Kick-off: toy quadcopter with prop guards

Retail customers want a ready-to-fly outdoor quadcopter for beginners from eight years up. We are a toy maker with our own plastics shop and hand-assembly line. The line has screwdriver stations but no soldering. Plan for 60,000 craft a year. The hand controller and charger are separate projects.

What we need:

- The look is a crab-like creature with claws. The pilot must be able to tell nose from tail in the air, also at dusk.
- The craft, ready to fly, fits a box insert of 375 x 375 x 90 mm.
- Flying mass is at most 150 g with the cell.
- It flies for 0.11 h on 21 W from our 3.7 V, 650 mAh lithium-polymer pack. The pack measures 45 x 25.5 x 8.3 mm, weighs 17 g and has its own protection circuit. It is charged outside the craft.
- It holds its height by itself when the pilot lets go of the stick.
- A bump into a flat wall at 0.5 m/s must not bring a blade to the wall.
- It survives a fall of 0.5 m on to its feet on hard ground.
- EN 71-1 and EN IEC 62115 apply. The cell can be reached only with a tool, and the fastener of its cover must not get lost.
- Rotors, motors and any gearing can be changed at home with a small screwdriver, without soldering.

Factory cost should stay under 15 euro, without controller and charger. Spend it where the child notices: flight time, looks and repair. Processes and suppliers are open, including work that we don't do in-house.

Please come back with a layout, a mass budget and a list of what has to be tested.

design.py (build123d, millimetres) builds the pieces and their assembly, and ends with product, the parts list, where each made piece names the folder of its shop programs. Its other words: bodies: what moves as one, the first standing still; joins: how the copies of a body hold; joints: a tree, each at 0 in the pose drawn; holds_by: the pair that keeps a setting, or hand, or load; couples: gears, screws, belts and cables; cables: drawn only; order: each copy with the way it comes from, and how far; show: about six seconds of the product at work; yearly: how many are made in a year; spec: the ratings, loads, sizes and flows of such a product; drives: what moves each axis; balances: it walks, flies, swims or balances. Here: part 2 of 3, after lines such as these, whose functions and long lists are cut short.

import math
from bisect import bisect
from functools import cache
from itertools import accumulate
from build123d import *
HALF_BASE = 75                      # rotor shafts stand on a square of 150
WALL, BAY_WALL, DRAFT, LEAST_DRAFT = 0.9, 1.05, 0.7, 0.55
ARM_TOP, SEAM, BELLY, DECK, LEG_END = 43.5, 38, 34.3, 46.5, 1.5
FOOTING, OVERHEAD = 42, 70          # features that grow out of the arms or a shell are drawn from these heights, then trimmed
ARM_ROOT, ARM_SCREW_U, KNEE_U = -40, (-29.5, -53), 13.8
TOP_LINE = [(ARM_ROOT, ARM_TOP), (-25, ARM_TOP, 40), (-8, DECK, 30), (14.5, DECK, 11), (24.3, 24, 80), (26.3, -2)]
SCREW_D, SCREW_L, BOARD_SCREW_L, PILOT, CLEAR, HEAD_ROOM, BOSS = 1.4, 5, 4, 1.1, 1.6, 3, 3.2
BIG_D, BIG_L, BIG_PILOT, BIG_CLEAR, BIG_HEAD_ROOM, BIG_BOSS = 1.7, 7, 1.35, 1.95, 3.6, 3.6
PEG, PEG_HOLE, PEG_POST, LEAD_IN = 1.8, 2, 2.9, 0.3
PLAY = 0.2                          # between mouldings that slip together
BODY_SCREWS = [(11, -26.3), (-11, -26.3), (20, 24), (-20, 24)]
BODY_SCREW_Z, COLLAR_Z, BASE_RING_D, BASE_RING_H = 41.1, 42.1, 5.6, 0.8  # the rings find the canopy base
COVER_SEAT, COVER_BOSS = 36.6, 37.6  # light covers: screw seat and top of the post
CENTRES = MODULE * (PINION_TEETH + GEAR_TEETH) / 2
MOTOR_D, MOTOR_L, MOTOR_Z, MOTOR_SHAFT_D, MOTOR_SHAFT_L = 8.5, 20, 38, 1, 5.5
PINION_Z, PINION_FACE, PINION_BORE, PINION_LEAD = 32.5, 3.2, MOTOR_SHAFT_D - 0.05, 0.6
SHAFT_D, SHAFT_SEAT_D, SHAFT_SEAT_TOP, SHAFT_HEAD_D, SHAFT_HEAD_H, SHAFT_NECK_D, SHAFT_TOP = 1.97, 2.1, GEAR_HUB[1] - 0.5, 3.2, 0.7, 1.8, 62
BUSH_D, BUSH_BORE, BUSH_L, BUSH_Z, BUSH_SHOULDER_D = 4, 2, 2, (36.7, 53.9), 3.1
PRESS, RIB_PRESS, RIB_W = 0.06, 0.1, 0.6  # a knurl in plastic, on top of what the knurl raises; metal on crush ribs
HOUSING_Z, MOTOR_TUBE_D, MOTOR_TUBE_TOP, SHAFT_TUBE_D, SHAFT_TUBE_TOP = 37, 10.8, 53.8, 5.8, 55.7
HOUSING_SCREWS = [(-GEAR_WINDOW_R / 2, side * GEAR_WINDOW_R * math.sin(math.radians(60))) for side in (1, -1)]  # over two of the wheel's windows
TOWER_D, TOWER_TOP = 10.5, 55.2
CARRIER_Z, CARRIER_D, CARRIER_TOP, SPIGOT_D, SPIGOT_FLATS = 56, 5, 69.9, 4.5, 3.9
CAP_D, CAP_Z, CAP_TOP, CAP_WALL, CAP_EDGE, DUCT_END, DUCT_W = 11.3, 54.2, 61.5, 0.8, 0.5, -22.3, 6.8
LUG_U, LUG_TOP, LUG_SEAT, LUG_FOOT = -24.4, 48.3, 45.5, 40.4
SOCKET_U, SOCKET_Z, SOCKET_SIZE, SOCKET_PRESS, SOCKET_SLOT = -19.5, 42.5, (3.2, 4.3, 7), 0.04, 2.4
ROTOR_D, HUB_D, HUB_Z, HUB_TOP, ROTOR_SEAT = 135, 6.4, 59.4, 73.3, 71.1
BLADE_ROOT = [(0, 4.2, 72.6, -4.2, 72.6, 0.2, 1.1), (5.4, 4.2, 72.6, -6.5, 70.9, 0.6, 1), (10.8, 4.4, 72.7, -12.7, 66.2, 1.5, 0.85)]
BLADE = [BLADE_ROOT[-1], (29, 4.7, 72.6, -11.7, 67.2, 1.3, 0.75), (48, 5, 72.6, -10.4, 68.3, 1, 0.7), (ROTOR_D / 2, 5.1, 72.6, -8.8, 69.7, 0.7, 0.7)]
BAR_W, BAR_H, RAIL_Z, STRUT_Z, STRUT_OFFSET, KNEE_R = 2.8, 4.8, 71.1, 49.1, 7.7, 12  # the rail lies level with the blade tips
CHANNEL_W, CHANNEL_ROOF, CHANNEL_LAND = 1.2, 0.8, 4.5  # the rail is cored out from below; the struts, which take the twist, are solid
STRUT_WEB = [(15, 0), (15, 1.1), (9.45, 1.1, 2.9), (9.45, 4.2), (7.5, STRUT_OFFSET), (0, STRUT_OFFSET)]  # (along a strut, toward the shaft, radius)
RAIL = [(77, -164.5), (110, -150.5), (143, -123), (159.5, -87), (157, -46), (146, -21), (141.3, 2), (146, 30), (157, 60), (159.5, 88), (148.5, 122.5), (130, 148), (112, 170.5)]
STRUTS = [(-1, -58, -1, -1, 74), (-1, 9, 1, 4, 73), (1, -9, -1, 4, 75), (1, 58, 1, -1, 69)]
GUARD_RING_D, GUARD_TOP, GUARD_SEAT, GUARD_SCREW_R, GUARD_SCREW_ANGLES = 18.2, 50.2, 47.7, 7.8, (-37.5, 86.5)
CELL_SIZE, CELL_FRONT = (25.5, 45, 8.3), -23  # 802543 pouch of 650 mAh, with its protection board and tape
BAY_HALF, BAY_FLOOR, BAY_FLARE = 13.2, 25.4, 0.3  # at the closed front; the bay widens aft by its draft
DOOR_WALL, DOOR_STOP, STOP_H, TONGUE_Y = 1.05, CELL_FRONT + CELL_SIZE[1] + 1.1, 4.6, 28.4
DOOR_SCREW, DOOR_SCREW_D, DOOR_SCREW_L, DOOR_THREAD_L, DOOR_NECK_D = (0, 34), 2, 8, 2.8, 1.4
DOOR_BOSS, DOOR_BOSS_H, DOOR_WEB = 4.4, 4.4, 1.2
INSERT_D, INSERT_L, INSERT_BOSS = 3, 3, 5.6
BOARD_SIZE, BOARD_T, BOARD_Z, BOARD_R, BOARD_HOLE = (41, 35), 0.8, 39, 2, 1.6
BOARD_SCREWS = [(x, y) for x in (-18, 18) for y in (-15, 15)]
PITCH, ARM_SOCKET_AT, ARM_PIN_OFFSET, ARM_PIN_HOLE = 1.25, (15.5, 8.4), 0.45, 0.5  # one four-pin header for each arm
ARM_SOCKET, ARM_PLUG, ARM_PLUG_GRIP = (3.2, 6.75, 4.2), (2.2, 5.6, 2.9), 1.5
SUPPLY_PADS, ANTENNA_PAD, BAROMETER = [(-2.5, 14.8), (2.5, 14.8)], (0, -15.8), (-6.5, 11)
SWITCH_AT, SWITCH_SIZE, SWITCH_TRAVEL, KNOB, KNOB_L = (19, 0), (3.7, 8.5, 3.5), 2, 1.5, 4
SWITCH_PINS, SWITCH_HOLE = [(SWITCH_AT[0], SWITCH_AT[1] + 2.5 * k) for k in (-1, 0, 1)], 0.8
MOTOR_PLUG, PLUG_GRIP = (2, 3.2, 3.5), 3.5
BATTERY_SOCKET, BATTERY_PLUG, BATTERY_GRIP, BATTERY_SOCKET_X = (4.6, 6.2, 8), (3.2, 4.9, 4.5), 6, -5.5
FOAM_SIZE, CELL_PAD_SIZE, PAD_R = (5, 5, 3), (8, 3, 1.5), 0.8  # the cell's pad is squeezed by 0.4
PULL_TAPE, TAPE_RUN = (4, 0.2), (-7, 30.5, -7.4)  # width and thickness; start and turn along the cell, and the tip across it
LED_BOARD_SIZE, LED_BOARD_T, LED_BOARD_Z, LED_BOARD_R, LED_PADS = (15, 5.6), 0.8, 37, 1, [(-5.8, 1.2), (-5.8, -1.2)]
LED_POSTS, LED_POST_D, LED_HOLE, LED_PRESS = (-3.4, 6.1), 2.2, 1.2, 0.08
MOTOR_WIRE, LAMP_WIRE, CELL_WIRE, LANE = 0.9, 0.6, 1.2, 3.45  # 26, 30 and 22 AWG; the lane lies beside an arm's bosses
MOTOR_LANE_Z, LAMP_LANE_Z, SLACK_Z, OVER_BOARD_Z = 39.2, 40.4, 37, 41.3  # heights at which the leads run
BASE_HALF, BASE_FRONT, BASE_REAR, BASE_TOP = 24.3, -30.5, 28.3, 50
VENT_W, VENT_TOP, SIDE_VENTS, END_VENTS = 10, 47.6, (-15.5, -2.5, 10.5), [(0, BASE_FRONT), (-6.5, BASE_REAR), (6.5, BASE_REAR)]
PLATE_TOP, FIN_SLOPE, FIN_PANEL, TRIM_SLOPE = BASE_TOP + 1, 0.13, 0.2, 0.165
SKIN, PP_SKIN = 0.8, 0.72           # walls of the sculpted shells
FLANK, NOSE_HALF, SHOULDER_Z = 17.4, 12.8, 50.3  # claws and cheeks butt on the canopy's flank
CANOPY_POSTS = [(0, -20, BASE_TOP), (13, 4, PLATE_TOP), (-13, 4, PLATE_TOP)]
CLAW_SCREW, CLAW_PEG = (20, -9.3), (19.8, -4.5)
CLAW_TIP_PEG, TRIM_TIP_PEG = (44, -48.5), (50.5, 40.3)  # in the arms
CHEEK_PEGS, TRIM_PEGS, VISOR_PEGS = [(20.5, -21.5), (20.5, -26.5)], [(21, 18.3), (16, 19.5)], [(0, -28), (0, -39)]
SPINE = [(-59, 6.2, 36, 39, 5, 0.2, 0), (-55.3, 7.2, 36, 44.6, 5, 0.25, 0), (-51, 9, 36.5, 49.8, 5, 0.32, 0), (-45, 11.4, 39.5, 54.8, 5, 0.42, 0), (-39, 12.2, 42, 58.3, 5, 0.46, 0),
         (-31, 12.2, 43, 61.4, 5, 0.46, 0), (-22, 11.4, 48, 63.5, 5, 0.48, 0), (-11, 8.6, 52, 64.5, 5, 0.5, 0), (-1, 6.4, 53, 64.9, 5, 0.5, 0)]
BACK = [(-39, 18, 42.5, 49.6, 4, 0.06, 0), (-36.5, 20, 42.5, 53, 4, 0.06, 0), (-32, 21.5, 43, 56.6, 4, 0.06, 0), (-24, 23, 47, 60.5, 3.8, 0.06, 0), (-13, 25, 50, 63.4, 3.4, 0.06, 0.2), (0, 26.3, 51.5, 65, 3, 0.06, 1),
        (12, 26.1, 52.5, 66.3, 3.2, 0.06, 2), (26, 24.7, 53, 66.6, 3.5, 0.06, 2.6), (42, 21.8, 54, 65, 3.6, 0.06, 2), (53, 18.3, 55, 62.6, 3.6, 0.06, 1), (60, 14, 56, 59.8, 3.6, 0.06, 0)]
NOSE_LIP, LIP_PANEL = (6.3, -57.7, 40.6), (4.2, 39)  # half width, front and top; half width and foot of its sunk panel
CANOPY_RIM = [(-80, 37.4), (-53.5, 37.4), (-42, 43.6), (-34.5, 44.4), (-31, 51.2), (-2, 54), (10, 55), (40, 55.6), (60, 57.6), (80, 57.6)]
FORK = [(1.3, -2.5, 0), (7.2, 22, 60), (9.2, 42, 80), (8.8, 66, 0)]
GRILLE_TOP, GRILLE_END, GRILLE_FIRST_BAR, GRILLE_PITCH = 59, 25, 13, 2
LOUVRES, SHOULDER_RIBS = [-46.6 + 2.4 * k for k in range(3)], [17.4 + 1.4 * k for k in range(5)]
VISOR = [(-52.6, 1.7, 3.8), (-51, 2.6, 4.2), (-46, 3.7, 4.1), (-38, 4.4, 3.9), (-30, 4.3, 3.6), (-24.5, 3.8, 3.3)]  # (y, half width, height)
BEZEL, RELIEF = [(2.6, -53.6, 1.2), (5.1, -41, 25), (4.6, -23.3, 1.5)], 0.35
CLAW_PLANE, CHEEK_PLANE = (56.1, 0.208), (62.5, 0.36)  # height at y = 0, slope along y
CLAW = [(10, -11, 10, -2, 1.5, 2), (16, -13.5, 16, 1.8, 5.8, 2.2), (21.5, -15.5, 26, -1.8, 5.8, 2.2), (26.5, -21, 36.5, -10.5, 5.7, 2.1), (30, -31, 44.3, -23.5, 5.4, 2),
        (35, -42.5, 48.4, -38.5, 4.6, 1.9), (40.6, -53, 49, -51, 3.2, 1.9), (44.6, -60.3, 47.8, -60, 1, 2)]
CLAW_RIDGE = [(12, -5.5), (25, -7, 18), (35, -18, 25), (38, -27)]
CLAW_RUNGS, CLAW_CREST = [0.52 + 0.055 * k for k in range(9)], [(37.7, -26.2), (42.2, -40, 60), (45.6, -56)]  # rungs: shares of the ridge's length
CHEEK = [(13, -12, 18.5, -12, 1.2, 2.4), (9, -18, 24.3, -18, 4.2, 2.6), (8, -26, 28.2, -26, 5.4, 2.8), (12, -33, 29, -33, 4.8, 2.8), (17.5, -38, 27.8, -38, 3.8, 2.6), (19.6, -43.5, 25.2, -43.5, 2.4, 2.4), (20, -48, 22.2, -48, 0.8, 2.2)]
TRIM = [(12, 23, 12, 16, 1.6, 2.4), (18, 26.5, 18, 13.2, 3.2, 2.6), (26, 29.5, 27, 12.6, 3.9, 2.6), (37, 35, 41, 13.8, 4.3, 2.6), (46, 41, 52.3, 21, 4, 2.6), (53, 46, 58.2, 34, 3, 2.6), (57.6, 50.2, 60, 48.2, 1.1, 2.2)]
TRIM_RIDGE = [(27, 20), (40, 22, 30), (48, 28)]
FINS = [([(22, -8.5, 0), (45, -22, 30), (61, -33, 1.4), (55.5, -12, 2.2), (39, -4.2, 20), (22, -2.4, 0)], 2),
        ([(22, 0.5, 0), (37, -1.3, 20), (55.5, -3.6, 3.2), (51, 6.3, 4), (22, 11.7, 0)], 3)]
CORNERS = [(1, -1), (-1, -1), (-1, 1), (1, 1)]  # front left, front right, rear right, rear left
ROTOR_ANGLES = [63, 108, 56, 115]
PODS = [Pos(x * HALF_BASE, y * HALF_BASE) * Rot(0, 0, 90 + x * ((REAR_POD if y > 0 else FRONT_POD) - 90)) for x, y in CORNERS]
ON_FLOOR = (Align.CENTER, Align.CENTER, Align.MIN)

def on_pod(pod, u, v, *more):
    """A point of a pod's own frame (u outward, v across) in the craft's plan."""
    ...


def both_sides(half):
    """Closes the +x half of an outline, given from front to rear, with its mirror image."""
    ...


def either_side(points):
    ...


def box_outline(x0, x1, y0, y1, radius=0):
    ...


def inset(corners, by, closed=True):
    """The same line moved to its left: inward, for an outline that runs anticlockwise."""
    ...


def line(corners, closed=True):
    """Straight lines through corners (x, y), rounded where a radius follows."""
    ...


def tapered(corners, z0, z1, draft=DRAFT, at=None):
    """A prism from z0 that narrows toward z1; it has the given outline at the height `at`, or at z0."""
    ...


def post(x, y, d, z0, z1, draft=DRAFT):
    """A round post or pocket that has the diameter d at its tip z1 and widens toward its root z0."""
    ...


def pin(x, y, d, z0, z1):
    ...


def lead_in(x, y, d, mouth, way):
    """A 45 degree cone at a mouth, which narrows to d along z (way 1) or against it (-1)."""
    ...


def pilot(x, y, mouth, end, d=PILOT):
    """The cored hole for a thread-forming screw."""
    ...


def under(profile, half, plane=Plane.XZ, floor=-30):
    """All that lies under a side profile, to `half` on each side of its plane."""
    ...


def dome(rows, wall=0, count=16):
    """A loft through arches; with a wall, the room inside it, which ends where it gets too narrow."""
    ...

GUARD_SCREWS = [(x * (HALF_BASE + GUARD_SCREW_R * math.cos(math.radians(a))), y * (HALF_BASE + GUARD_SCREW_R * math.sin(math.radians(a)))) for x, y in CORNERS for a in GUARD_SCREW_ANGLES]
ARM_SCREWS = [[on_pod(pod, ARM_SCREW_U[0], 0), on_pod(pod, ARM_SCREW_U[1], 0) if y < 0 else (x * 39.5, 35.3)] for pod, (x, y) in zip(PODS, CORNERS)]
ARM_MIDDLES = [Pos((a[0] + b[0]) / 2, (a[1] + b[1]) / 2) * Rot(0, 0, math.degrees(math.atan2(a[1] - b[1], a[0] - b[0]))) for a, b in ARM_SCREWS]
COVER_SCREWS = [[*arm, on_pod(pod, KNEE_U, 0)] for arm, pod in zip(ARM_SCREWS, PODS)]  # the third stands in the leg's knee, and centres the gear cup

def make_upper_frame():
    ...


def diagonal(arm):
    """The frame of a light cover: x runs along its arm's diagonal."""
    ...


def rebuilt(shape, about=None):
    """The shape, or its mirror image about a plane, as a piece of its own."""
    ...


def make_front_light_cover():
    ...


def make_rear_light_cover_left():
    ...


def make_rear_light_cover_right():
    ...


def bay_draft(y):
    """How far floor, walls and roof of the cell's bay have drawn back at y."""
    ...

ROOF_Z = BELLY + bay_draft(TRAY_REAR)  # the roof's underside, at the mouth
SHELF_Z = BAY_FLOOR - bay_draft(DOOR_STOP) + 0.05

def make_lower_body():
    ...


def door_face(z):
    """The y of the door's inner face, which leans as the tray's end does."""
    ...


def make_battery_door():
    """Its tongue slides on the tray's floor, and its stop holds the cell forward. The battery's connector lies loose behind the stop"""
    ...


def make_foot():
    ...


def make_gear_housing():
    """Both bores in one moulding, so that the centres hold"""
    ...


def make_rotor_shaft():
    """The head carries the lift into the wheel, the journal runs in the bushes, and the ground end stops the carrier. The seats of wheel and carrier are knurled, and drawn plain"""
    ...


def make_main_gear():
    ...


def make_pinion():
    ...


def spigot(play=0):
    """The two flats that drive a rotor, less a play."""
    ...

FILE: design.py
def make_rotor_carrier():
    """It is pressed on until the floor of its bore meets the shaft's end, which leaves 0.3 of end float."""
    with BuildPart() as carrier:
        add(post(0, 0, CARRIER_D, CARRIER_Z, HUB_Z - PLAY))
        add(spigot(0.15))
        chamfer(carrier.edges().group_by(Axis.Z)[-1], 0.3)
        add([pin(0, 0, SHAFT_NECK_D - PRESS, CARRIER_Z, SHAFT_TOP), lead_in(0, 0, SHAFT_NECK_D - PRESS, CARRIER_Z, 1)], mode=Mode.SUBTRACT)
        add(pilot(0, 0, CARRIER_TOP, SHAFT_TOP + 1.5), mode=Mode.SUBTRACT)
    return carrier.part


def camber_line(row, lift=0, past=0):
    """Leading edge, middle and trailing edge of a blade section; the blade lies along +x and leads toward +y."""
    r, lead, lead_z, trail, trail_z, camber, _ = row
    return [Vector(r, lead + (trail - lead) * t, lead_z + (trail_z - lead_z) * t + 4 * camber * t * (1 - t) + lift) for t in (-past, 0.5, 1 + past)]


def blade_section(row):
    thick = row[6] * math.hypot(1, (row[2] - row[4]) / (row[1] - row[3]))
    top, bottom = camber_line(row, thick / 2), camber_line(row, -thick / 2)
    return Wire([Edge.make_spline(top, parameters=[0, 1, 2]), Edge.make_line(top[2], bottom[2]), Edge.make_spline(bottom[::-1], parameters=[0, 1, 2]), Edge.make_line(bottom[0], top[0])])


def blade_rows():
    """From tip to tip: the sections of one blade, of its root, and of the other root and blade."""
    other = lambda rows: [(-r, -trail, trail_z, -lead, lead_z, *rest) for r, lead, lead_z, trail, trail_z, *rest in reversed(rows)]
    return other(BLADE), other(BLADE_ROOT), BLADE_ROOT, BLADE


@cache
def make_rotor_b():
    """Turns anticlockwise, seen from above."""
    tip = ROTOR_D / 2 - 0.1
    with BuildPart() as rotor:
        add([Solid.make_loft([blade_section(row) for row in rows]) for rows in blade_rows()])
        half = [(0, -30), (50, -11.2), (tip - 0.6, -9.3, 3.5), (tip, 5.6, 2.5), (55, 5.6)]  # rounds the tips
        add(tapered([*half, *((-x, -y, *r) for x, y, *r in half)], 60, 80, 0), mode=Mode.INTERSECT)
        add(post(0, 0, HUB_D, HUB_TOP - 0.75, HUB_Z))
        add([spigot(), pin(0, 0, CLEAR, CARRIER_TOP - 1, HUB_TOP), post(0, 0, 3.9, HUB_TOP + 1, ROTOR_SEAT)], mode=Mode.SUBTRACT)
    return rotor.part


def make_rotor_a():
    """Turns clockwise."""
    return rebuilt(make_rotor_b(), Plane.YZ)


def motor_cover_room(wall):
    """The cap over the motor and the duct that hides its plug, less a wall."""
    half, top = DUCT_W / 2 - wall, CAP_TOP - wall
    with BuildPart() as body:
        add(tapered(box_outline(DUCT_END + wall, -CENTRES, -half, half, 0.6 if not wall else 0), FOOTING - wall, top, at=50))
        add(under(inset([(-26, 52.2), (-16.9, CAP_TOP - 0.3), (0, CAP_TOP - 0.3)], -wall, closed=False), 6), mode=Mode.INTERSECT)
        with BuildPart(mode=Mode.PRIVATE) as cap:
            add(post(-CENTRES, 0, CAP_D - 2 * wall, CAP_Z - 1.2 - wall, top))
            if not wall:
                fillet(cap.edges().group_by(Axis.Z)[-1], CAP_EDGE)
        add(cap.part)
    return body.part


def motor_cover_rim(lift=0):
    """All that lies under the cover: the deck, and the motor tube."""
    step = [(-16.7 - lift, 40), (-16.2 - lift, CAP_Z + lift), (30, CAP_Z + lift)]
    return under(inset(TOP_LINE, lift, closed=False), 30).fuse(under(step, 30)).clean()


def make_motor_cover():
    with BuildPart() as cover:
        add(motor_cover_room(0))
        add(post(LUG_U, 0, HEAD_ROOM + 2 * CAP_WALL, FOOTING, LUG_TOP))
        add(motor_cover_room(CAP_WALL), mode=Mode.SUBTRACT)
        add([motor_cover_rim(), post(-CENTRES, 0, MOTOR_TUBE_D + 0.4, FOOTING, CAP_Z)], mode=Mode.SUBTRACT)
        add([post(LUG_U, 0, HEAD_ROOM, LUG_TOP + 1, LUG_SEAT), pin(LUG_U, 0, CLEAR, FOOTING, LUG_TOP)], mode=Mode.SUBTRACT)
        # Ribs that keep the motor from creeping up
        with Locations((-CENTRES, 0)), Locations(*(Rot(0, 0, a) for a in (-90, 0, 90))):
            add(tapered(box_outline(3, 5.2, -CAP_WALL / 2, CAP_WALL / 2), CAP_TOP - 0.5, MOTOR_Z + MOTOR_L + PLAY, at=MOTOR_Z + MOTOR_L))
    return cover.part


# ---------------------------------------------------------------- Guards
@cache
def rail_path():
    return Edge.make_spline([Vector(x, y, RAIL_Z) for x, y in RAIL])


def struts():
    """For each strut: its upright plane, its centre line in that plane from hub through knee to rail, and where along the rail it ends."""
    for end, direction, side, start, knee in STRUTS:
        way = Vector(1, 0).rotate(Axis.Z, direction)
        origin = Vector(HALF_BASE, end * HALF_BASE) + way.rotate(Axis.Z, 90) * side * STRUT_OFFSET
        plane = Plane(origin, x_dir=way, z_dir=way.cross(Vector(0, 0, 1)))
        spots = [(plane.to_local_coords(rail_path() @ (k / 1000)), k / 1000) for k in range(1001)]
        top, joint = min((spot for spot in spots if 60 < spot[0].X < 110), key=lambda spot: abs(spot[0].Z))
        yield plane, [(start, STRUT_Z), (knee, STRUT_Z, KNEE_R), (top.X - 0.4, RAIL_Z)], joint


def square_to(path):
    """The upright plane across the start of a path, with y up."""
    return Plane(path @ 0, x_dir=Vector(0, 0, 1).cross(path % 0), z_dir=path % 0)


def channels(more=0):
    """The grooves under the rail, between its joints."""
    rail, half = rail_path(), CHANNEL_W / 2 + more
    stops = sorted([-0.01, *(joint for _, _, joint in struts()), 1.01])
    grooves = []
    for a, b in zip(stops, stops[1:]):
        path = rail.trim(a + (CHANNEL_LAND - more) / rail.length, b - (CHANNEL_LAND - more) / rail.length)
        section = Face(line(both_sides([(half + 0.03, -BAR_H / 2 - 1), (half - 0.06, BAR_H / 2 - CHANNEL_ROOF + more)])))
        ends = [post(p.X, p.Y, 2, RAIL_Z + BAR_H, RAIL_Z - BAR_H, 2) for p in (path @ 0, path @ 1)]
        grooves.append(Solid.sweep(square_to(path) * section, path) - ends)
    return grooves


def bar_section(path, w, h, lower_edge=0):
    """A bar's section at the start of its path: drafted from its middle, with rounded edges."""
    half = [(w / 2 - 0.1, -h / 2, lower_edge), (w / 2, 0, 0), (w / 2 - 0.08, h / 2, 0.7)]
    return square_to(path) * Face(line(both_sides(half)))


def strut_webs(end):
    """At the front (-1) or rear (1) hub: the webs that bond each strut to the ring and its screw boss, and blend into it."""
    for (at, _, side, start, _), (plane, _, _) in zip(STRUTS, struts()):
        if at == end:
            outline = [(along, -side * across, *r) for along, across, *r in [(start + 0.3, 0), *STRUT_WEB]]
            yield Solid.extrude(Plane(plane.origin + (0, 0, DECK), x_dir=plane.x_dir) * Face(line(outline)), (0, 0, GUARD_TOP - DECK))


@cache
def make_guard_left():
    with BuildPart() as guard:
        rail = rail_path()
        sweep(bar_section(rail, BAR_W, BAR_H), rail)
        for plane, centre, _ in struts():
            path = plane * line(centre, closed=False)
            with BuildPart(mode=Mode.PRIVATE) as strut:
                sweep(bar_section(path, BAR_W - 0.1, BAR_H - 0.2, 0.5), path)
            add(strut.part)
        add(channels(), mode=Mode.SUBTRACT)
        # A ring round each tower, open toward the motor, with two sunk screws
        for end, pod, screws in ((-1, PODS[0], GUARD_SCREWS[:2]), (1, PODS[3], GUARD_SCREWS[6:])):
            with BuildPart(mode=Mode.PRIVATE) as ring:
                add([pod * pin(0, 0, GUARD_RING_D, DECK, GUARD_TOP), *(pin(*p, HEAD_ROOM + 2, DECK, GUARD_TOP) for p in screws)])
                add(pod * tapered(box_outline(-20, -3.5, -15, 15), GUARD_TOP + 1, DECK - 1, 0), mode=Mode.SUBTRACT)
                add(list(strut_webs(end)))
            add(ring.part)
            half = TOWER_D / 2 + 0.1
            add(pod * tapered([(-20, -half), (half, -half, half - 0.2), (half, half, half - 0.2), (-20, half)], GUARD_TOP + 2, DECK - 1, 0), mode=Mode.SUBTRACT)
            add([*(post(*p, HEAD_ROOM, GUARD_TOP + 2, GUARD_SEAT) for p in screws), *(pin(*p, CLEAR, DECK - 1, GUARD_TOP) for p in screws)], mode=Mode.SUBTRACT)
    return guard.part


def make_guard_right():
    return rebuilt(make_guard_left(), Plane.YZ)


# ---------------------------------------------------------------- Canopy group
def base_room(wall):
    return tapered(inset(box_outline(-BASE_HALF, BASE_HALF, BASE_FRONT, BASE_REAR, 5), wall), ARM_TOP - wall, BASE_TOP - wall, 1, at=ARM_TOP)


def base_vents(more=0):
    """Notches in the rim of the canopy base, through which air passes over the board"""
    notch = lambda at: [(at - VENT_W / 2 - 0.5 - more, ARM_TOP - 1), (at - VENT_W / 2 - more, VENT_TOP + more), (at + VENT_W / 2 + more, VENT_TOP + more), (at + VENT_W / 2 + 0.5 + more, ARM_TOP - 1)]
    return [*(under(notch(y), 60, Plane.YZ) for y in SIDE_VENTS), *(under(notch(x), 12, Plane.XZ.offset(-y)) for x, y in END_VENTS)]


def make_canopy_base():
    """Covers the board and carries canopy and trim."""
    with BuildPart() as base:
        add(base_room(0))
        fillet(base.edges().group_by(Axis.Z)[-1], WALL)
        add([base_room(SKIN), *base_vents()], mode=Mode.SUBTRACT)
        # Bosses of the body screws, and a brace under each of the canopy's rear posts
        add([post(*p, BIG_BOSS, BASE_TOP - 0.5, ARM_TOP) for p in BODY_SCREWS])
        add([pilot(*p, ARM_TOP, BASE_TOP - 1.2, BIG_PILOT) for p in BODY_SCREWS], mode=Mode.SUBTRACT)
        x, y, _ = CANOPY_POSTS[1]
        brace = tapered(box_outline(x + 2, BASE_HALF - 0.6, y - 0.35, y + 0.35), BASE_TOP - 0.5, ARM_TOP + 1, at=ARM_TOP + 1) - under([(x, BASE_TOP - SKIN), (BASE_HALF, ARM_TOP + 1)], 9)
        add([brace, brace.mirror(Plane.YZ)])
        # Holes for screws and pegs, and two windows that save mass
        with BuildSketch(Plane.XY.offset(BASE_TOP)):
            with Locations(*(p[:2] for p in CANOPY_POSTS), *either_side([CLAW_SCREW])):
                Circle(CLEAR / 2)
            with Locations(*either_side([CLAW_PEG, *CHEEK_PEGS, *TRIM_PEGS])):
                Circle(PEG_HOLE / 2)
            add([Face(line(both_sides([(2.8, -17, 2), (5, -23, 2), (17, -23, 2), (17, y - 2.8, 3)]))), Face(line(box_outline(-13, 13, y + 2.8, 25, 3)))])
        extrude(amount=-SKIN, mode=Mode.SUBTRACT)
    return base.part


def drooping(slope, lift=0):
    """All that lies under the base's top and under a slope that falls away from each side of it."""
    side = [(BASE_HALF + 0.2, BASE_TOP + lift), (BASE_HALF + 70.2, BASE_TOP + lift - 70 * slope)]
    return under([*((-x, z) for x, z in reversed(side)), *side], 90)


def grille_outline():
    return both_sides([(4.2, -4, 0), (9.8, GRILLE_END + 1, 0)])


def grille_room(wall):
    with BuildPart() as body:
        add(tapered(inset(grille_outline(), wall), BASE_TOP - wall, GRILLE_TOP, 3, at=BASE_TOP))
        add(under([(-10, GRILLE_TOP - 0.1 - wall), (12, GRILLE_TOP - 0.1 - wall), (30, GRILLE_TOP - 2.5 - wall)], 15, Plane.YZ), mode=Mode.INTERSECT)
    return body.part


def fin(outline, thick, wall=0):
    """One fin with rounded edges and a sunk panel, less a wall."""
    with BuildPart() as blade:
        add(tapered(inset(outline, wall), FOOTING - wall, 55, 2, at=48))
        add(drooping(FIN_SLOPE, thick - (wall and wall + FIN_PANEL)), mode=Mode.INTERSECT)
        if not wall:
            fillet([e for f in blade.faces() if f.normal_at().Z > 0.9 for e in f.edges() if e.center().X > outline[0][0] + 0.5 and abs(e.center().X - BASE_HALF - 0.2) > 0.01], 0.8)
            add(tapered(inset(outline, 1.6), FOOTING, 55, 0) - drooping(FIN_SLOPE, thick - FIN_PANEL), mode=Mode.SUBTRACT)
    return blade.part


def make_fin_plate():
    """Four fins and the tail grille on one plate, which the canopy's posts and the claws trap."""
    with BuildPart() as plate:
        for outline, thick in FINS:
            add(fin(outline, thick))
        add([fin(outline, thick, PP_SKIN) for outline, thick in FINS], mode=Mode.SUBTRACT)
        mirror(about=Plane.YZ)
        add(tapered(both_sides([(17.5, 0.5, 1), (17.5, -12, 1), (22.6, -12, 1), (22.6, 7, 0)]), BASE_TOP - 0.5, PLATE_TOP))
        add(grille_room(0))
        add([grille_room(PP_SKIN), drooping(FIN_SLOPE)], mode=Mode.SUBTRACT)
        # Bars of the grille
        for y in range(GRILLE_FIRST_BAR, GRILLE_END, GRILLE_PITCH):
            z = GRILLE_TOP - 0.1 - (y - 12) * 2.4 / 18
            add(tapered(box_outline(-3.6 - y / 6, 3.6 + y / 6, y - 0.5, y + 0.5), z - 0.4, z + 0.4, 8))
        add([pin(*p[:2], CLEAR, BASE_TOP - 1, PLATE_TOP + 0.1) for p in (*CANOPY_POSTS[1:], *either_side([CLAW_SCREW]))], mode=Mode.SUBTRACT)
        add([pin(*p, PEG_HOLE, BASE_TOP - 1, PLATE_TOP + 0.1) for p in either_side([CLAW_PEG])], mode=Mode.SUBTRACT)
    return plate.part


def sloping(plane, lift=0):
    """All that lies under a plane that rises toward the tail."""
    return under([(y, plane[0] + plane[1] * y + lift) for y in (-90, 40)], 100, Plane.YZ)


def trim_dome(rows, level, wall):
    """A dome whose base lies 1 under its rim, at the heights that level(x, y) gives."""
    return dome([(ax, ay, level(ax, ay) - 1, bx, by, level(bx, by) - 1, high + 1, fullness) for ax, ay, bx, by, high, fullness in rows], wall)


@cache
def claw_room(wall):
    return trim_dome(CLAW, lambda x, y: CLAW_PLANE[0] + CLAW_PLANE[1] * y, wall)


@cache
def cheek_room(wall):
    return trim_dome(CHEEK, lambda x, y: CHEEK_PLANE[0] + CHEEK_PLANE[1] * y, wall)


@cache
def trim_room(wall):
    return trim_dome([(*r[:4], r[4] + 0.4, r[5]) for r in TRIM], lambda x, y: BASE_TOP - 0.4 - TRIM_SLOPE * max(x - BASE_HALF, 0), wall)


def ridge(room, centre, width, high):
    """A raised band on a dome, along a line in plan."""
    band = [*inset(centre, -width / 2, closed=False), *reversed(inset(centre, width / 2, closed=False))]
    return room(-high) & tapered(band, 40, 66, 1, at=55)


def inboard():
    return tapered(box_outline(0, FLANK + 0.15, -70, 20), 30, 70, 0)


def peg_post(p, room, seat=BASE_TOP):
    """A post that stands on the canopy base or an arm, with a pointed peg in its hole"""
    return [post(*p, PEG_POST, OVERHEAD, seat) & room, pin(*p, PEG, seat - 1, seat + 0.5), lead_in(*p, PEG - 2 * LEAD_IN, seat - 1, -1)]


@cache
def make_claw_left():
    """A ridge with a ladder of rungs runs along its back, and on to the tip as a crest."""
    with BuildPart() as claw:
        add(claw_room(0))
        add([ridge(claw_room, CLAW_RIDGE, 2.4, 0.7), ridge(claw_room, CLAW_CREST, 0.9, 0.25)])
        spine = line(CLAW_RIDGE, closed=False)
        add([Plane(spine @ share, x_dir=spine % share) * tapered(box_outline(-0.35, 0.35, -0.8, 0.8), 40, 66, 0.6, at=56) & claw_room(-0.95) for share in CLAW_RUNGS])
        add([claw_room(PP_SKIN), sloping(CLAW_PLANE), inboard()], mode=Mode.SUBTRACT)
        # Screw boss and clocking peg
        for p, d, z in ((CLAW_SCREW, BOSS, PLATE_TOP), (CLAW_PEG, PEG, BASE_TOP - WALL)):
            add(post(*p, d - 0.1 * (d == PEG), OVERHEAD, z) & claw_room(SKIN / 2).fuse(sloping(CLAW_PLANE, 0.2)))
        add(peg_post(CLAW_TIP_PEG, claw_room(SKIN / 2).fuse(sloping(CLAW_PLANE, 0.2)), ARM_TOP))
        add(pilot(*CLAW_SCREW, PLATE_TOP, PLATE_TOP + 4), mode=Mode.SUBTRACT)
    return claw.part


def make_claw_right():
    return rebuilt(make_claw_left(), Plane.YZ)

@cache
def make_cheek_left():
    with BuildPart() as cheek:
        add(cheek_room(0))
        add([cheek_room(SKIN), sloping(CHEEK_PLANE), inboard()], mode=Mode.SUBTRACT)
        for p in CHEEK_PEGS:
            add(peg_post(p, cheek_room(SKIN / 2).fuse(sloping(CHEEK_PLANE, 0.2))))
    return cheek.part


def make_cheek_right():
    return rebuilt(make_cheek_left(), Plane.YZ)


@cache
def make_rear_trim_left():
    with BuildPart() as trim:
        add(trim_room(0))
        add(ridge(trim_room, TRIM_RIDGE, 2.4, 0.45))
        add([trim_room(SKIN), drooping(TRIM_SLOPE)], mode=Mode.SUBTRACT)
        for p in TRIM_PEGS:
            add(peg_post(p, trim_room(SKIN / 2)))
        add(peg_post(TRIM_TIP_PEG, trim_room(SKIN / 2).fuse(drooping(TRIM_SLOPE, 0.2)), ARM_TOP))
    return trim.part


def make_rear_trim_right():
    return rebuilt(make_rear_trim_left(), Plane.YZ)


@cache
def canopy_loft(name, wall):
    rows = {"spine": SPINE, "back": BACK}[name]
    return dome([(-half, y, base, half, y, base, top - base, *form) for y, half, base, top, *form in rows], wall, 22)


def canopy_rim(lift=0):
    """All that lies under the canopy, with the room for the tail grille and the intakes under the shoulders."""
    grille = tapered(inset(grille_outline(), -0.4 - lift), BASE_TOP - 4, GRILLE_TOP + 0.2 + lift, 3, at=BASE_TOP)
    intakes = [tapered(box_outline(x, x + 20, -45, -25), 40, SHOULDER_Z + lift, 3, at=SHOULDER_Z) for x in (NOSE_HALF, -NOSE_HALF - 20)]
    return under([(y, z + lift) for y, z in CANOPY_RIM], 60, Plane.YZ).fuse(grille, *intakes)


@cache
def canopy_room(wall):
    with BuildPart() as body:
        add([canopy_loft("spine", wall), canopy_loft("back", wall)])
        add(under(inset([(-57.6, 33), (-52, 72), (70, 72)], -wall, closed=False), 40, Plane.YZ), mode=Mode.INTERSECT)
        # The flat flanks, which claws and cheeks butt on, are a tenth thicker
        add(tapered(inset(both_sides([(FLANK, -70, 0), (FLANK, 2.1, 0), (35, -4.4, 0), (35, 70, 0)]), 1.1 * wall), 30, 72, 1, at=BASE_TOP), mode=Mode.INTERSECT)
        add(tapered(inset(both_sides(FORK), -wall), OVERHEAD, 54.5, 8, at=GRILLE_TOP), mode=Mode.SUBTRACT)
    return body.part


def make_canopy():
    with BuildPart() as canopy:
        add(canopy_room(0))
        # Three louvres on each side of the nose, and five ribs on each shoulder
        louvres = [tapered([(7.2, y + 0.9), (9.4, y - 0.9), (9.4, y + 0.5), (7.2, y + 2.3)], 40, 62, at=50) for y in LOUVRES]
        ribs = [tapered(box_outline(x, x + 0.8, 2.6, 9), 50, 68, at=61) for x in SHOULDER_RIBS]
        for name, prisms in (("spine", louvres), ("back", ribs)):
            add([side & canopy_loft(name, -RELIEF) for prism in prisms for side in (prism, prism.mirror(Plane.YZ))])
        # Lip under the nose, and the bezel of the visor
        half, front, top = NOSE_LIP
        panel = tapered(box_outline(-LIP_PANEL[0], LIP_PANEL[0], front - 1, front + 0.5), top + 1, LIP_PANEL[1], 2, at=LIP_PANEL[1])
        add(tapered(box_outline(-half, half, front, front + 2.7, 0.8), 37, top, 6) - panel)
        add(tapered(both_sides(BEZEL), 40, OVERHEAD, 1, at=58) & canopy_loft("spine", -RELIEF))
        add([canopy_room(WALL), canopy_rim()], mode=Mode.SUBTRACT)
        add([post(x, y, BOSS, OVERHEAD, z) & canopy_room(SKIN / 2).fuse(canopy_rim(0.2)) for x, y, z in CANOPY_POSTS])
        add([pilot(x, y, z, z + 8) for x, y, z in CANOPY_POSTS], mode=Mode.SUBTRACT)
        add([pin(*p, PEG_HOLE, 50, OVERHEAD) for p in VISOR_PEGS], mode=Mode.SUBTRACT)
    return canopy.part


def spine_top(y):
    return (canopy_loft("spine", -RELIEF) & Edge.make_line((0, y, 30), (0, y, 70))).bounding_box().max.Z


def make_visor():
    with BuildPart() as visor:
        add(dome([(-half, y, spine_top(y) - 2, half, y, spine_top(y) - 2, high, 3.4, 0.03) for y, half, high in VISOR]))
        add(canopy_loft("spine", -RELIEF), mode=Mode.SUBTRACT)
        add([pin(x, y, PEG, spine_top(y) - 2.6, spine_top(y) + 0.8) for x, y in VISOR_PEGS])
    return visor.part


# ---------------------------------------------------------------- Electrics
ARM_SOCKETS = [Pos(x * ARM_SOCKET_AT[0], y * ARM_SOCKET_AT[1], BOARD_Z + BOARD_T) * Rot(0, 0, 90 - 90 * y) for x, y in CORNERS]
ARM_PINS = [(ARM_PIN_OFFSET, PITCH * (k - 1.5)) for k in range(4)]  # motor switched, motor plus, lamp plus, lamp switched


def make_control_board():
    with BuildPart() as board:
        with BuildSketch():
            RectangleRounded(*BOARD_SIZE, BOARD_R)
            with Locations(*BOARD_SCREWS):
                Circle(BOARD_HOLE / 2, mode=Mode.SUBTRACT)
            with Locations(*SWITCH_PINS):
                Circle(SWITCH_HOLE / 2, mode=Mode.SUBTRACT)
            with Locations(*(on_pod(place, *at) for place in ARM_SOCKETS for at in ARM_PINS)):
                Circle(ARM_PIN_HOLE / 2, mode=Mode.SUBTRACT)
        extrude(amount=BOARD_T)
    return board.part


def make_led_board():
    with BuildPart() as board:
        with BuildSketch():
            RectangleRounded(*LED_BOARD_SIZE, LED_BOARD_R)
            with Locations(*((u, 0) for u in LED_POSTS)):
                Circle(LED_HOLE / 2, mode=Mode.SUBTRACT)
        extrude(amount=LED_BOARD_T)
    return board.part


def pad(size):
    with BuildPart() as piece:
        with BuildSketch():
            RectangleRounded(*size[:2], PAD_R)
        extrude(amount=size[2])
    return piece.part


def make_cell_pad():
    return pad(CELL_PAD_SIZE)


def make_barometer_foam():
    return pad(FOAM_SIZE)


# ---------------------------------------------------------------- Bought parts
def make_bush():
    with BuildPart() as bush:
        Cylinder(BUSH_D / 2, BUSH_L, align=ON_FLOOR)
        chamfer(bush.edges().filter_by(GeomType.CIRCLE), 0.12)
        Hole(BUSH_BORE / 2)
    return bush.part


def make_insert():
    """Heat-set insert; its top face is z = 0."""
    with BuildPart() as insert:
        add(pin(0, 0, INSERT_D, -INSERT_L, 0))
        Hole(DOOR_SCREW_D / 2)
    return insert.part


def make_motor():
    """Coreless 8520: the can, its front face on z = 0 and its shaft pointing down."""
    with BuildPart() as can:
        Cylinder(MOTOR_D / 2, MOTOR_L, align=ON_FLOOR)
        chamfer(can.edges().filter_by(GeomType.CIRCLE), 0.3)
        add(pin(0, 0, 2.6, -0.6, 0))
        add(pin(0, 0, MOTOR_SHAFT_D + 0.04, -1, MOTOR_L - 2), mode=Mode.SUBTRACT)
    return can.part


def make_motor_shaft():
    with BuildPart() as shaft:
        add(pin(0, 0, MOTOR_SHAFT_D, -MOTOR_SHAFT_L, MOTOR_L - 2.05))
    return shaft.part


def socket(size, mouth):
    with BuildPart() as housing:
        Box(*size, align=ON_FLOOR)
        with Locations((0, 0, size[2] - mouth[2])):
            Box(*mouth, align=ON_FLOOR, mode=Mode.SUBTRACT)
            with Locations((mouth[0] / 2, 0, 0)):
                Box(0.6, 1, mouth[2], align=ON_FLOOR, mode=Mode.SUBTRACT)  # keyway
    return housing.part


def plug(mouth, grip):
    with BuildPart() as housing:
        Box(mouth[0] + 0.02, mouth[1] + 0.02, mouth[2] + grip, align=ON_FLOOR)
        with Locations((mouth[0] / 2, 0, 0)):
            Box(0.5, 0.9, mouth[2], align=ON_FLOOR)  # key
    return housing.part


def make_arm_socket():
    """Upright header, 1.25 pitch; it stands on z = 0."""
    with BuildPart() as header:
        add(socket(ARM_SOCKET, ARM_PLUG))
        add([pin(*at, ARM_PIN_HOLE - 0.15, -BOARD_T - 0.8, 0) for at in ARM_PINS])
    return header.part


def make_switch():
    """Hangs under the board, whose underside is z = 0."""
    with BuildPart() as case:
        with Locations((0, 0, -SWITCH_SIZE[2])):
            Box(*SWITCH_SIZE, align=ON_FLOOR)
            Box(KNOB + 0.1, KNOB + SWITCH_TRAVEL, 2, align=ON_FLOOR, mode=Mode.SUBTRACT)
        add([pin(0, y - SWITCH_AT[1], SWITCH_HOLE - 0.2, 0, BOARD_T + 0.8) for _, y in SWITCH_PINS])
    return case.part


def make_switch_knob():
    with BuildPart() as knob:
        with Locations((0, 0, -SWITCH_SIZE[2] - KNOB_L)):
            Box(KNOB, KNOB, KNOB_L + 1.95, align=ON_FLOOR)
    return knob.part


def make_battery():
    with BuildPart() as cell:
        Box(*CELL_SIZE, align=ON_FLOOR)
        fillet(cell.edges().filter_by(Axis.Y), 2)
        chamfer(cell.faces().filter_by(Axis.Y).edges(), 0.6)
    return cell.part


def make_pull_tape():
    """In the cell's own frame: stuck along its right side, with the free end turned across the tray's mouth."""
    side, (width, thick), (start, turn, tip) = -CELL_SIZE[0] / 2, PULL_TAPE, TAPE_RUN
    with BuildPart() as tape:
        with BuildSketch(Plane.XY.offset((CELL_SIZE[2] - width) / 2)):
            Polygon((side - thick, start), (side, start), (side, turn - thick), (tip, turn - thick), (tip, turn), (side - thick, turn), align=None)
        extrude(amount=width)
    return tape.part


def screw(d, length, shank=None):
    """Pan-head screw with a cross recess: thread-forming, unless its shank's profile is given."""
    head_r, head_h = 0.95 * d, 0.83 * d
    shank = shank or [(0.1 * d, -length), (d / 2, 0.8 * d - length), (d / 2, 0)]
    with BuildPart() as piece:
        with BuildSketch(Plane.XZ):
            Polygon((0, -length), *shank, (head_r, 0), (head_r, 0.58 * head_h), (0.68 * head_r, head_h), (0, head_h), align=None)
        revolve(axis=Axis.Z)
        with BuildSketch(Plane.XY.offset(head_h)):
            Rectangle(1.1 * d, 0.25 * d)
            Rectangle(0.25 * d, 1.1 * d)
        extrude(amount=-0.5 * head_h, mode=Mode.SUBTRACT)
    return piece.part


def make_door_screw():
    """Captive M2 screw: only its end is threaded, and its neck turns freely in the door's web."""
    r, neck, tip = DOOR_SCREW_D / 2, DOOR_NECK_D / 2, -DOOR_SCREW_L
    return screw(DOOR_SCREW_D, DOOR_SCREW_L, [(r - 0.25, tip), (r, tip + 0.25), (r, tip + DOOR_THREAD_L), (neck, tip + DOOR_THREAD_L), (neck, 0)])


# ---------------------------------------------------------------- Assembly
FLIP = Rot(180, 0, 0)
HUBS = [Pos(x * HALF_BASE, y * HALF_BASE) * Rot(0, 0, a) for (x, y), a in zip(CORNERS, ROTOR_ANGLES)]
MOTORS = [pod * Pos(-CENTRES, 0, MOTOR_Z) for pod in PODS]
CELL_AT = Pos(0, CELL_FRONT, BAY_FLOOR - bay_draft(CELL_FRONT)) * Rot(-LEAST_DRAFT, 0, 0) * Pos(0, CELL_SIZE[1] / 2)
LED_BOARDS = [middle * Pos(0, 0, LED_BOARD_Z + LED_BOARD_T) * FLIP for middle in ARM_MIDDLES]
BATTERY_JOINT = Pos(BATTERY_SOCKET_X, (DOOR_STOP + DOOR_WALL + door_face(SHELF_Z)) / 2, SHELF_Z + DOOR_WALL + BATTERY_SOCKET[0] / 2) * Rot(0, 90, 0)

if __name__ == "__main__":
    small, short, big = screw(SCREW_D, SCREW_L), screw(SCREW_D, BOARD_SCREW_L), screw(BIG_D, BIG_L)
    front_cover, foot, housing, bush, motor_cover = make_front_light_cover(), make_foot(), make_gear_housing(), make_bush(), make_motor_cover()
    shaft, gear, pinion, carrier, rotor_a, rotor_b = make_rotor_shaft(), make_main_gear(), make_pinion(), make_rotor_carrier(), make_rotor_a(), make_rotor_b()
    motor, motor_shaft, led_board = make_motor(), make_motor_shaft(), make_led_board()
    motor_socket, motor_plug = socket(SOCKET_SIZE, MOTOR_PLUG), plug(MOTOR_PLUG, PLUG_GRIP)
    arm_socket, arm_plug = make_arm_socket(), plug(ARM_PLUG, ARM_PLUG_GRIP)
    assembly = Compound(children=[
        Location() * make_upper_frame(),  # Upper frame-1
        Location() * make_lower_body(),  # Lower body-1
        *[diagonal(arm) * front_cover for arm in (0, 1)],  # Front light cover
        diagonal(2) * make_rear_light_cover_right(),  # Rear light cover right-1
        diagonal(3) * make_rear_light_cover_left(),  # Rear light cover left-1
        *[pod * foot for pod in PODS],  # Foot
        Location() * make_guard_left(),  # Guard left-1
        Location() * make_guard_right(),  # Guard right-1
        *[pod * housing for pod in PODS],  # Gear housing
        *[pod * Pos(0, 0, z) * bush for pod in PODS for z in BUSH_Z],  # Bush
        *[pod * shaft for pod in PODS],  # Rotor shaft
        *[pod * gear for pod in PODS],  # Main gear
        *[hub * carrier for hub in HUBS],  # Rotor carrier
        HUBS[0] * rotor_a,  # Front rotor A-1
        HUBS[1] * rotor_b,  # Front rotor B-1
        HUBS[2] * rotor_a,  # Rear rotor A-1
        HUBS[3] * rotor_b,  # Rear rotor B-1
        *[place * motor for place in MOTORS],  # Motor
        *[place * motor_shaft for place in MOTORS],  # Motor shaft
        *[pod * Pos(-CENTRES, 0, PINION_Z) * Rot(0, 0, 180) * pinion for pod in PODS],  # Pinion
        *[pod * motor_cover for pod in PODS],  # Motor cover
        *[pod * Pos(SOCKET_U, 0, SOCKET_Z) * motor_socket for pod in PODS],  # Motor socket
        *[pod * Pos(SOCKET_U, 0, SOCKET_Z + SOCKET_SIZE[2] - MOTOR_PLUG[2]) * motor_plug for pod in PODS],  # Motor plug
        Location() * make_canopy_base(),  # Canopy base-1
        Location() * make_fin_plate(),  # Fin plate-1
        Location() * make_claw_left(),  # Claw left-1
        Location() * make_claw_right(),  # Claw right-1
        Location() * make_cheek_left(),  # Cheek left-1
        Location() * make_cheek_right(),  # Cheek right-1
        Location() * make_rear_trim_left(),  # Rear trim left-1
        Location() * make_rear_trim_right(),  # Rear trim right-1
        Location() * make_canopy(),  # Canopy-1
        Location() * make_visor(),  # Visor-1
        Pos(0, 0, BOARD_Z) * make_control_board(),  # Control board-1
        Pos(*SWITCH_AT, BOARD_Z) * make_switch(),  # Power switch-1
        Pos(SWITCH_AT[0], SWITCH_AT[1] - SWITCH_TRAVEL / 2, BOARD_Z) * make_switch_knob(),  # Switch knob-1
        Pos(*BAROMETER, BOARD_Z + BOARD_T) * make_barometer_foam(),  # Barometer foam-1
        *[place * arm_socket for place in ARM_SOCKETS],  # Arm socket
        *[place * Pos(0, 0, ARM_SOCKET[2] - ARM_PLUG[2]) * arm_plug for place in ARM_SOCKETS],  # Arm plug
        *[place * led_board for place in LED_BOARDS[:2]],  # Front LED board
        *[place * led_board for place in LED_BOARDS[2:]],  # Rear LED board
        CELL_AT * make_battery(),  # Battery-1
        CELL_AT * make_pull_tape(),  # Pull tape-1
        Location() * make_battery_door(),  # Battery door-1
        Pos(BATTERY_SOCKET_X + (BATTERY_SOCKET[2] - DOOR_WALL) / 2, DOOR_STOP, SHELF_Z + 3) * Rot(90, 0, 0) * make_cell_pad(),  # Cell pad-1
        BATTERY_JOINT * socket(BATTERY_SOCKET, BATTERY_PLUG),  # Battery socket-1
        BATTERY_JOINT * Pos(0, 0, BATTERY_SOCKET[2] - BATTERY_PLUG[2]) * plug(BATTERY_PLUG, BATTERY_GRIP),  # Battery plug-1
        *[Pos(*p, BODY_SCREW_Z) * FLIP * big for p in BODY_SCREWS],  # Body screw
        *[hub * Pos(0, 0, ROTOR_SEAT) * small for hub in HUBS],  # Rotor screw
        *[pod * Pos(*p, HOUSING_Z) * FLIP * small for pod in PODS for p in HOUSING_SCREWS],  # Housing screw
        *[pod * Pos(LUG_U, 0, LUG_SEAT) * small for pod in PODS],  # Motor cover screw
        *[Pos(*p, COVER_SEAT) * FLIP * small for arm in COVER_SCREWS for p in arm],  # Arm screw
        *[Pos(*p, GUARD_SEAT) * small for p in GUARD_SCREWS],  # Guard screw
        *[Pos(*p, BOARD_Z + BOARD_T) * short for p in BOARD_SCREWS],  # Board screw
        *[Pos(*p[:2], BASE_TOP - SKIN) * FLIP * small for p in (*CANOPY_POSTS, *either_side([CLAW_SCREW]))],  # Canopy screw
        Pos(*DOOR_SCREW, ROOF_Z + WALL + INSERT_L) * make_insert(),  # Door insert-1
        Pos(*DOOR_SCREW, ROOF_Z - DOOR_BOSS_H) * FLIP * make_door_screw(),  # Door screw-1
    ])


# ---------------------------------------------------------------- Product
SILVER, BLACK, ORANGE = "#c9ccd1 paint", "#141416 plastic", "#f4650f plastic"
FOUR = range(1, 5)
AXES = ["front left", "front right", "rear right", "rear left"]
ROTORS = ["Front rotor A-1", "Front rotor B-1", "Rear rotor A-1", "Rear rotor B-1"]
COVERS = ["Front light cover-1", "Front light cover-2", "Rear light cover right-1", "Rear light cover left-1"]
LAMPS = ["Front LED board-1", "Front LED board-2", "Rear LED board-1", "Rear LED board-2"]  # white lamps in front, red ones behind
SPINS = [-1, 1, -1, 1]
UP, DOWN, AFT = [0, 0, 1], [0, 0, -1], [0, 1, 0]
SWITCH = "slide switch SS12D00, one pole, two detented positions, 0.5 A"
MOTOR = "coreless brushed motor 8520 with knurled shaft end, 3.7 V, 45000 rpm, 2 A"  # two are timed to turn each way, under one name


def made(name, material, finish, folder=None):
    return {name: {"folder": folder or name.lower().replace(" ", "_"), "material": material, "finish": finish}}


def copies(name, count=4):
    return [f"{name}-{k + 1}" for k in range(count)]


def put(what, way, travel):
    return {"put": [what] if isinstance(what, str) else what, "from": way, "travel": travel}


def group(name, first, *steps):
    return {"group": name, "steps": [{"put": first}, *steps]}


def lead(d, colour, side, *way):
    """A wire through points, each with its direction; side -1 mirrors it onto the craft's right."""
    flip = lambda v: [round(side * v[0], 2), round(v[1], 2), round(v[2], 2)]
    return {"d": d, "finish": f"{colour} plastic", "through": [["airframe", flip(at), flip(tuple(Vector(heading).normalized()))] for at, heading in way]}


def within(frame, at, heading):
    """A point and a direction of a pod's or an arm's own frame, in the craft's."""
    return tuple((frame * Pos(*at)).position), tuple((frame * Pos(*heading)).position - frame.position)


def arm_leads(arm):
    """Two wires from motor to plug, and the arm's harness: two from the motor socket and two from the lamp, through the clip to the arm's plug"""
    side, end = CORNERS[arm]
    left = 0 if end < 0 else 3
    pod, middle, lamp, inward = PODS[left], ARM_MIDDLES[left], LED_BOARDS[left], (-1, 0, 0)
    plug_top, clip_u = SOCKET_Z + SOCKET_SIZE[2] + PLUG_GRIP, -math.dist(*ARM_SCREWS[left]) / 2

    def to_board(pin, lane, z):
        """From the clip down into a bight of slack, under the deck's edge, and in an arch into the plug."""
        x, y, top, away = ARM_SOCKET_AT[0], ARM_SOCKET_AT[1] + ARM_PINS[pin][1], BOARD_Z + BOARD_T + ARM_SOCKET[2] + ARM_PLUG_GRIP, (-1, -end * 0.85, 0)
        return [within(middle, (clip_u, lane, z), inward), ((31 - 0.3 * pin, end * (y + 15), SLACK_Z), (-1, -end * 1.1, 0)), ((x + 7.2, end * (y + 6.1), OVER_BOARD_Z), (*away[:2], 0.3)),
                ((x + 4.4, end * (y + 3.7), top), UP), ((x + 2.2, end * (y + 1.85), top + 2.7), away), ((x, end * y, top), DOWN)]

    for k, colour in enumerate(("blue", "red") if SPINS[arm] < 0 else ("black", "white")):
        pin_v, lane = -end * (0.5 - k) * PITCH, -end * (LANE + (0.5 - k) * MOTOR_WIRE)
        yield lead(0.8, colour, side, within(pod, (-12.3, pin_v, MOTOR_Z + MOTOR_L), (-1, 0, 0.9)), within(pod, (-17.4, pin_v, 57.9), (-1, 0, -0.9)), within(pod, (SOCKET_U, pin_v, plug_top), DOWN))
        yield lead(MOTOR_WIRE, colour, side, within(pod, (SOCKET_U, pin_v, SOCKET_Z), DOWN), within(pod, (-22.6, pin_v - end, MOTOR_LANE_Z), (-1, -end * 0.33, 0)),
                   within(pod, (ARM_SCREW_U[0], lane, MOTOR_LANE_Z), inward), within(middle, (0, lane, MOTOR_LANE_Z), inward), *to_board(k, lane, MOTOR_LANE_Z))
    for k, colour in enumerate(("red", "black")):
        (pad_u, pad_v), lane = LED_PADS[k], -end * (LANE + (0.5 - k) * LAMP_WIRE)
        pad_v *= side
        yield lead(LAMP_WIRE, colour, side, within(lamp, (pad_u, pad_v, 0), DOWN), within(middle, (pad_u - 1.2, (lane - pad_v) / 2, LAMP_LANE_Z), (-0.6, -end, 0)), *to_board(2 + k, lane, LAMP_LANE_Z))


def battery_leads():
    """From the cell to its plug, and from the socket through the roof to the board. The loop on the roof lets the pair be drawn 20 mm out of the tray"""
    x, y, z = BATTERY_JOINT.position
    plug_end, cell_rear, forward, bend = x + BATTERY_SOCKET[2] + BATTERY_GRIP, CELL_FRONT + CELL_SIZE[1], (0, -1, 0), 3 * CELL_WIRE
    for k, (colour, pad_at) in enumerate(zip(("red", "black"), SUPPLY_PADS)):
        pin_y, loop_x, top = y + 2 * k - 1, x - bend - 1.4 * k, ROOF_Z - CELL_WIRE * 0.7
        yield lead(CELL_WIRE, colour, 1, ((-2 - 3 * k, cell_rear, top - 1.3), (1, 0.4, 0.2)), ((plug_end, pin_y - 3.4, top), (1, 0, 0)),
                   ((plug_end + bend, pin_y - 1.7, (z + top) / 2), (0, 0.6, -1)), ((plug_end, pin_y, z), (-1, 0, 0)))
        yield lead(CELL_WIRE, colour, 1, ((x, pin_y, z), (-1, 0, 0)), ((loop_x, pin_y, z + bend + 1), UP), ((loop_x, pin_y - bend - k, SLACK_Z), forward), ((loop_x, 5, SLACK_Z - 0.6), forward),
                   (((loop_x + pad_at[0]) / 2, 1.4 - 3 * k, SLACK_Z - 0.8), (1, 0, 0)), ((pad_at[0], 5, SLACK_Z - 0.8), AFT), ((pad_at[0], pad_at[1] - 4.4, SLACK_Z - 0.8), AFT), ((*pad_at, BOARD_Z), (0, 0.3, 1)))


def arm_steps(k):
    """The harness is laid in the open arm. The gearbox is built on the bench, its motor seated before the wheel slides into mesh; the driver reaches its screws through the wheel's windows."""
    return [put(f"Motor socket-{k}", UP, 20), put(LAMPS[k - 1], DOWN, 10),
            group(f"motor {k}", [f"Motor-{k}", f"Motor shaft-{k}"], put(f"Pinion-{k}", DOWN, 6)), group(f"shaft {k}", [f"Rotor shaft-{k}"], put(f"Main gear-{k}", UP, 36)),
            group(f"gearbox {k}", [f"Gear housing-{k}"], put(f"Bush-{2 * k - 1}", DOWN, 6), put(f"Bush-{2 * k}", UP, 6), put(f"@motor {k}", UP, 26), put(f"@shaft {k}", DOWN, 32), put(f"Rotor carrier-{k}", UP, 12)),
            put(f"@gearbox {k}", DOWN, 72), put([f"Housing screw-{2 * k - 1}", f"Housing screw-{2 * k}"], DOWN, 44),
            put(f"Motor plug-{k}", UP, 16), put(f"Motor cover-{k}", UP, 25), put(f"Motor cover screw-{k}", UP, 22)]


product = {
    "name": "Toy quadcopter with rotor guards",
    "yearly": 60000,
    "pieces": {
        **made("Upper frame", "ABS", SILVER), **made("Lower body", "ABS", SILVER), **made("Battery door", "ABS", "#b9bcc1 plastic"),
        **made("Front light cover", "ABS", "clear"), **made("Rear light cover left", "ABS", "clear"), **made("Rear light cover right", "ABS", "clear"),
        **made("Foot", "TPE", "black rubber"), **made("Guard left", "PP", BLACK), **made("Guard right", "PP", BLACK),
        **made("Gear housing", "ABS", "#b9bcc1 plastic"), **made("Motor cover", "HIPS", SILVER),
        **made("Rotor shaft", "stainless steel 304", "stainless steel"), **made("Main gear", "acetal (POM)", "white plastic"), **made("Pinion", "PA6", "white plastic"),
        **made("Rotor carrier", "PA6", "white plastic"),
        **made("Front rotor A", "PP", ORANGE, "rotor_a"), **made("Front rotor B", "PP", ORANGE, "rotor_b"),
        **made("Rear rotor A", "PP", "#222327 plastic", "rotor_a"), **made("Rear rotor B", "PP", "#222327 plastic", "rotor_b"),
        **made("Canopy", "HIPS", SILVER), **made("Visor", "HIPS", BLACK), **made("Canopy base", "HIPS", BLACK), **made("Fin plate", "PP", ORANGE),
        **made("Claw left", "PP", BLACK), **made("Claw right", "PP", BLACK), **made("Cheek left", "HIPS", ORANGE), **made("Cheek right", "HIPS", ORANGE),
        **made("Rear trim left", "HIPS", BLACK), **made("Rear trim right", "HIPS", BLACK),
        **made("Control board", "FR4", "green"), **made("Front LED board", "FR4", "blue", "led_board"), **made("Rear LED board", "FR4", "green", "led_board"),
        **made("Barometer foam", "foam", "black foam"), **made("Cell pad", "foam", "black foam"),
        "Bush": {"bought": "oil-filled sintered bronze bush 2 x 4 x 2", "finish": "bronze", "material": "sintered bronze", "grams": 0.125},
        "Motor": {"bought": MOTOR, "finish": "nickel", "material": "steel", "grams": 4.6},
        "Motor shaft": {"bought": MOTOR, "finish": "stainless steel", "material": "steel", "grams": 0.15},
        "Battery": {"bought": "lithium-polymer pack 45 x 25.5 x 8.3, one pouch cell, 3.7 V 650 mAh 25C, with protection circuit and thermistor", "finish": "aluminium", "material": "aluminium", "grams": 17},
        "Pull tape": {"bought": "nylon ribbon 4 x 0.2 x 43, self-adhesive over 29", "finish": ORANGE, "material": "PA6", "grams": 0.04},
        "Power switch": {"bought": SWITCH, "finish": "nickel", "material": "steel", "grams": 0.22},
        "Switch knob": {"bought": SWITCH, "finish": BLACK, "material": "PA6", "grams": 0.02},
        "Motor socket": {"bought": "keyed two-pin wire socket, 1.25 mm pitch, 2 A", "finish": "white plastic", "material": "PA6", "grams": 0.1},
        "Motor plug": {"bought": "keyed two-pin wire plug, 1.25 mm pitch, 2 A", "finish": "white plastic", "material": "PA6", "grams": 0.05},
        "Arm socket": {"bought": "keyed upright four-pin board header, 1.25 mm pitch, 2 A", "finish": "white plastic", "material": "PA6", "grams": 0.11},
        "Arm plug": {"bought": "keyed four-pin wire plug, 1.25 mm pitch, 2 A", "finish": "white plastic", "material": "PA6", "grams": 0.06},
        "Battery socket": {"bought": "keyed two-pin battery socket, 2.0 mm pitch, 9 A", "finish": "white plastic", "material": "PA6", "grams": 0.25},
        "Battery plug": {"bought": "keyed two-pin battery plug, 2.0 mm pitch, 9 A", "finish": "white plastic", "material": "PA6", "grams": 0.15},
        "Body screw": {"bought": f"TAPPING {BIG_D}x{BIG_L}"},
        "Board screw": {"bought": f"TAPPING {SCREW_D}x{BOARD_SCREW_L}"},
        **{f"{use} screw": {"bought": f"TAPPING {SCREW_D}x{SCREW_L}"} for use in ("Rotor", "Housing", "Motor cover", "Arm", "Guard", "Canopy")},
        "Door insert": {"bought": f"INSERT M{DOOR_SCREW_D}x{INSERT_L}"},
        "Door screw": {"bought": f"captive pan-head screw M{DOOR_SCREW_D} x {DOOR_SCREW_L}, cross recess, necked", "finish": "zinc steel", "material": "steel", "grams": 0.25,
                       "threads": [{"male": True, "d": DOOR_SCREW_D, "pitch": 0.4, "from": [0, 0, DOOR_THREAD_L - DOOR_SCREW_L], "to": [0, 0, -DOOR_SCREW_L]}]},
    },
    "bodies": {
        "airframe": ["Upper frame-1"],
        "knob": ["Switch knob-1"],
        **{f"{axis} rotor": [rotor, f"Rotor carrier-{k}", f"Rotor shaft-{k}", f"Main gear-{k}", f"Rotor screw-{k}"] for k, axis, rotor in zip(FOUR, AXES, ROTORS)},
        **{f"{axis} armature": [f"Motor shaft-{k}", f"Pinion-{k}"] for k, axis in zip(FOUR, AXES)},
    },
    "joins": [
        *([f"Bush-{k + 1}", f"Gear housing-{k // 2 + 1}", "press"] for k in range(8)),
        *([f"{a}-{k}", f"{b}-{k}", "press"] for k in FOUR for a, b in (("Main gear", "Rotor shaft"), ("Rotor carrier", "Rotor shaft"), ("Pinion", "Motor shaft"), ("Motor", "Gear housing"))),
        *([f"Foot-{k}", "Upper frame-1", "press"] for k in FOUR),  # it is stretched over the light cover's half of the leg too
        *([piece, "Upper frame-1", "press"] for piece in (*copies("Motor socket"), *LAMPS)), ["Door insert-1", "Lower body-1", "press"],
        *([f"{trim} {side}-1", "Canopy base-1", "glue"] for trim in ("Cheek", "Rear trim") for side in ("left", "right")),
        ["Visor-1", "Canopy-1", "glue"], *([part, "Control board-1", "solder"] for part in ("Power switch-1", *copies("Arm socket"))),
        # The foams are self-adhesive, the barometer's foam only round its rim
        ["Barometer foam-1", "Control board-1", "glue"], ["Cell pad-1", "Battery door-1", "glue"], ["Pull tape-1", "Battery-1", "glue"],
        # The plugs hold by the spring of their contacts, and pull out by hand
        *([f"{use} plug-{k}", f"{use} socket-{k}", "press"] for k in FOUR for use in ("Motor", "Arm")), ["Battery plug-1", "Battery socket-1", "press"],
    ],
    "joints": [
        # Each rotor is driven only forward about its axis, and has 0.3 of end float
        *({"name": axis, "type": "hinge", "on": "airframe", "moves": f"{axis} rotor", "at": on_pod(pod, 0, 0, DECK), "axis": [0, 0, spin]} for axis, pod, spin in zip(AXES, PODS, SPINS)),
        *({"name": f"{axis} motor", "type": "hinge", "on": "airframe", "moves": f"{axis} armature", "at": on_pod(pod, -CENTRES, 0, MOTOR_Z), "axis": [0, 0, spin]} for axis, pod, spin in zip(AXES, PODS, SPINS)),
        {"name": "switch off", "type": "slide", "on": "airframe", "moves": "knob", "at": [*SWITCH_AT, BELLY], "axis": AFT, "range": [0, SWITCH_TRAVEL], "holds_by": ["Power switch-1", "Switch knob-1"]},
    ],
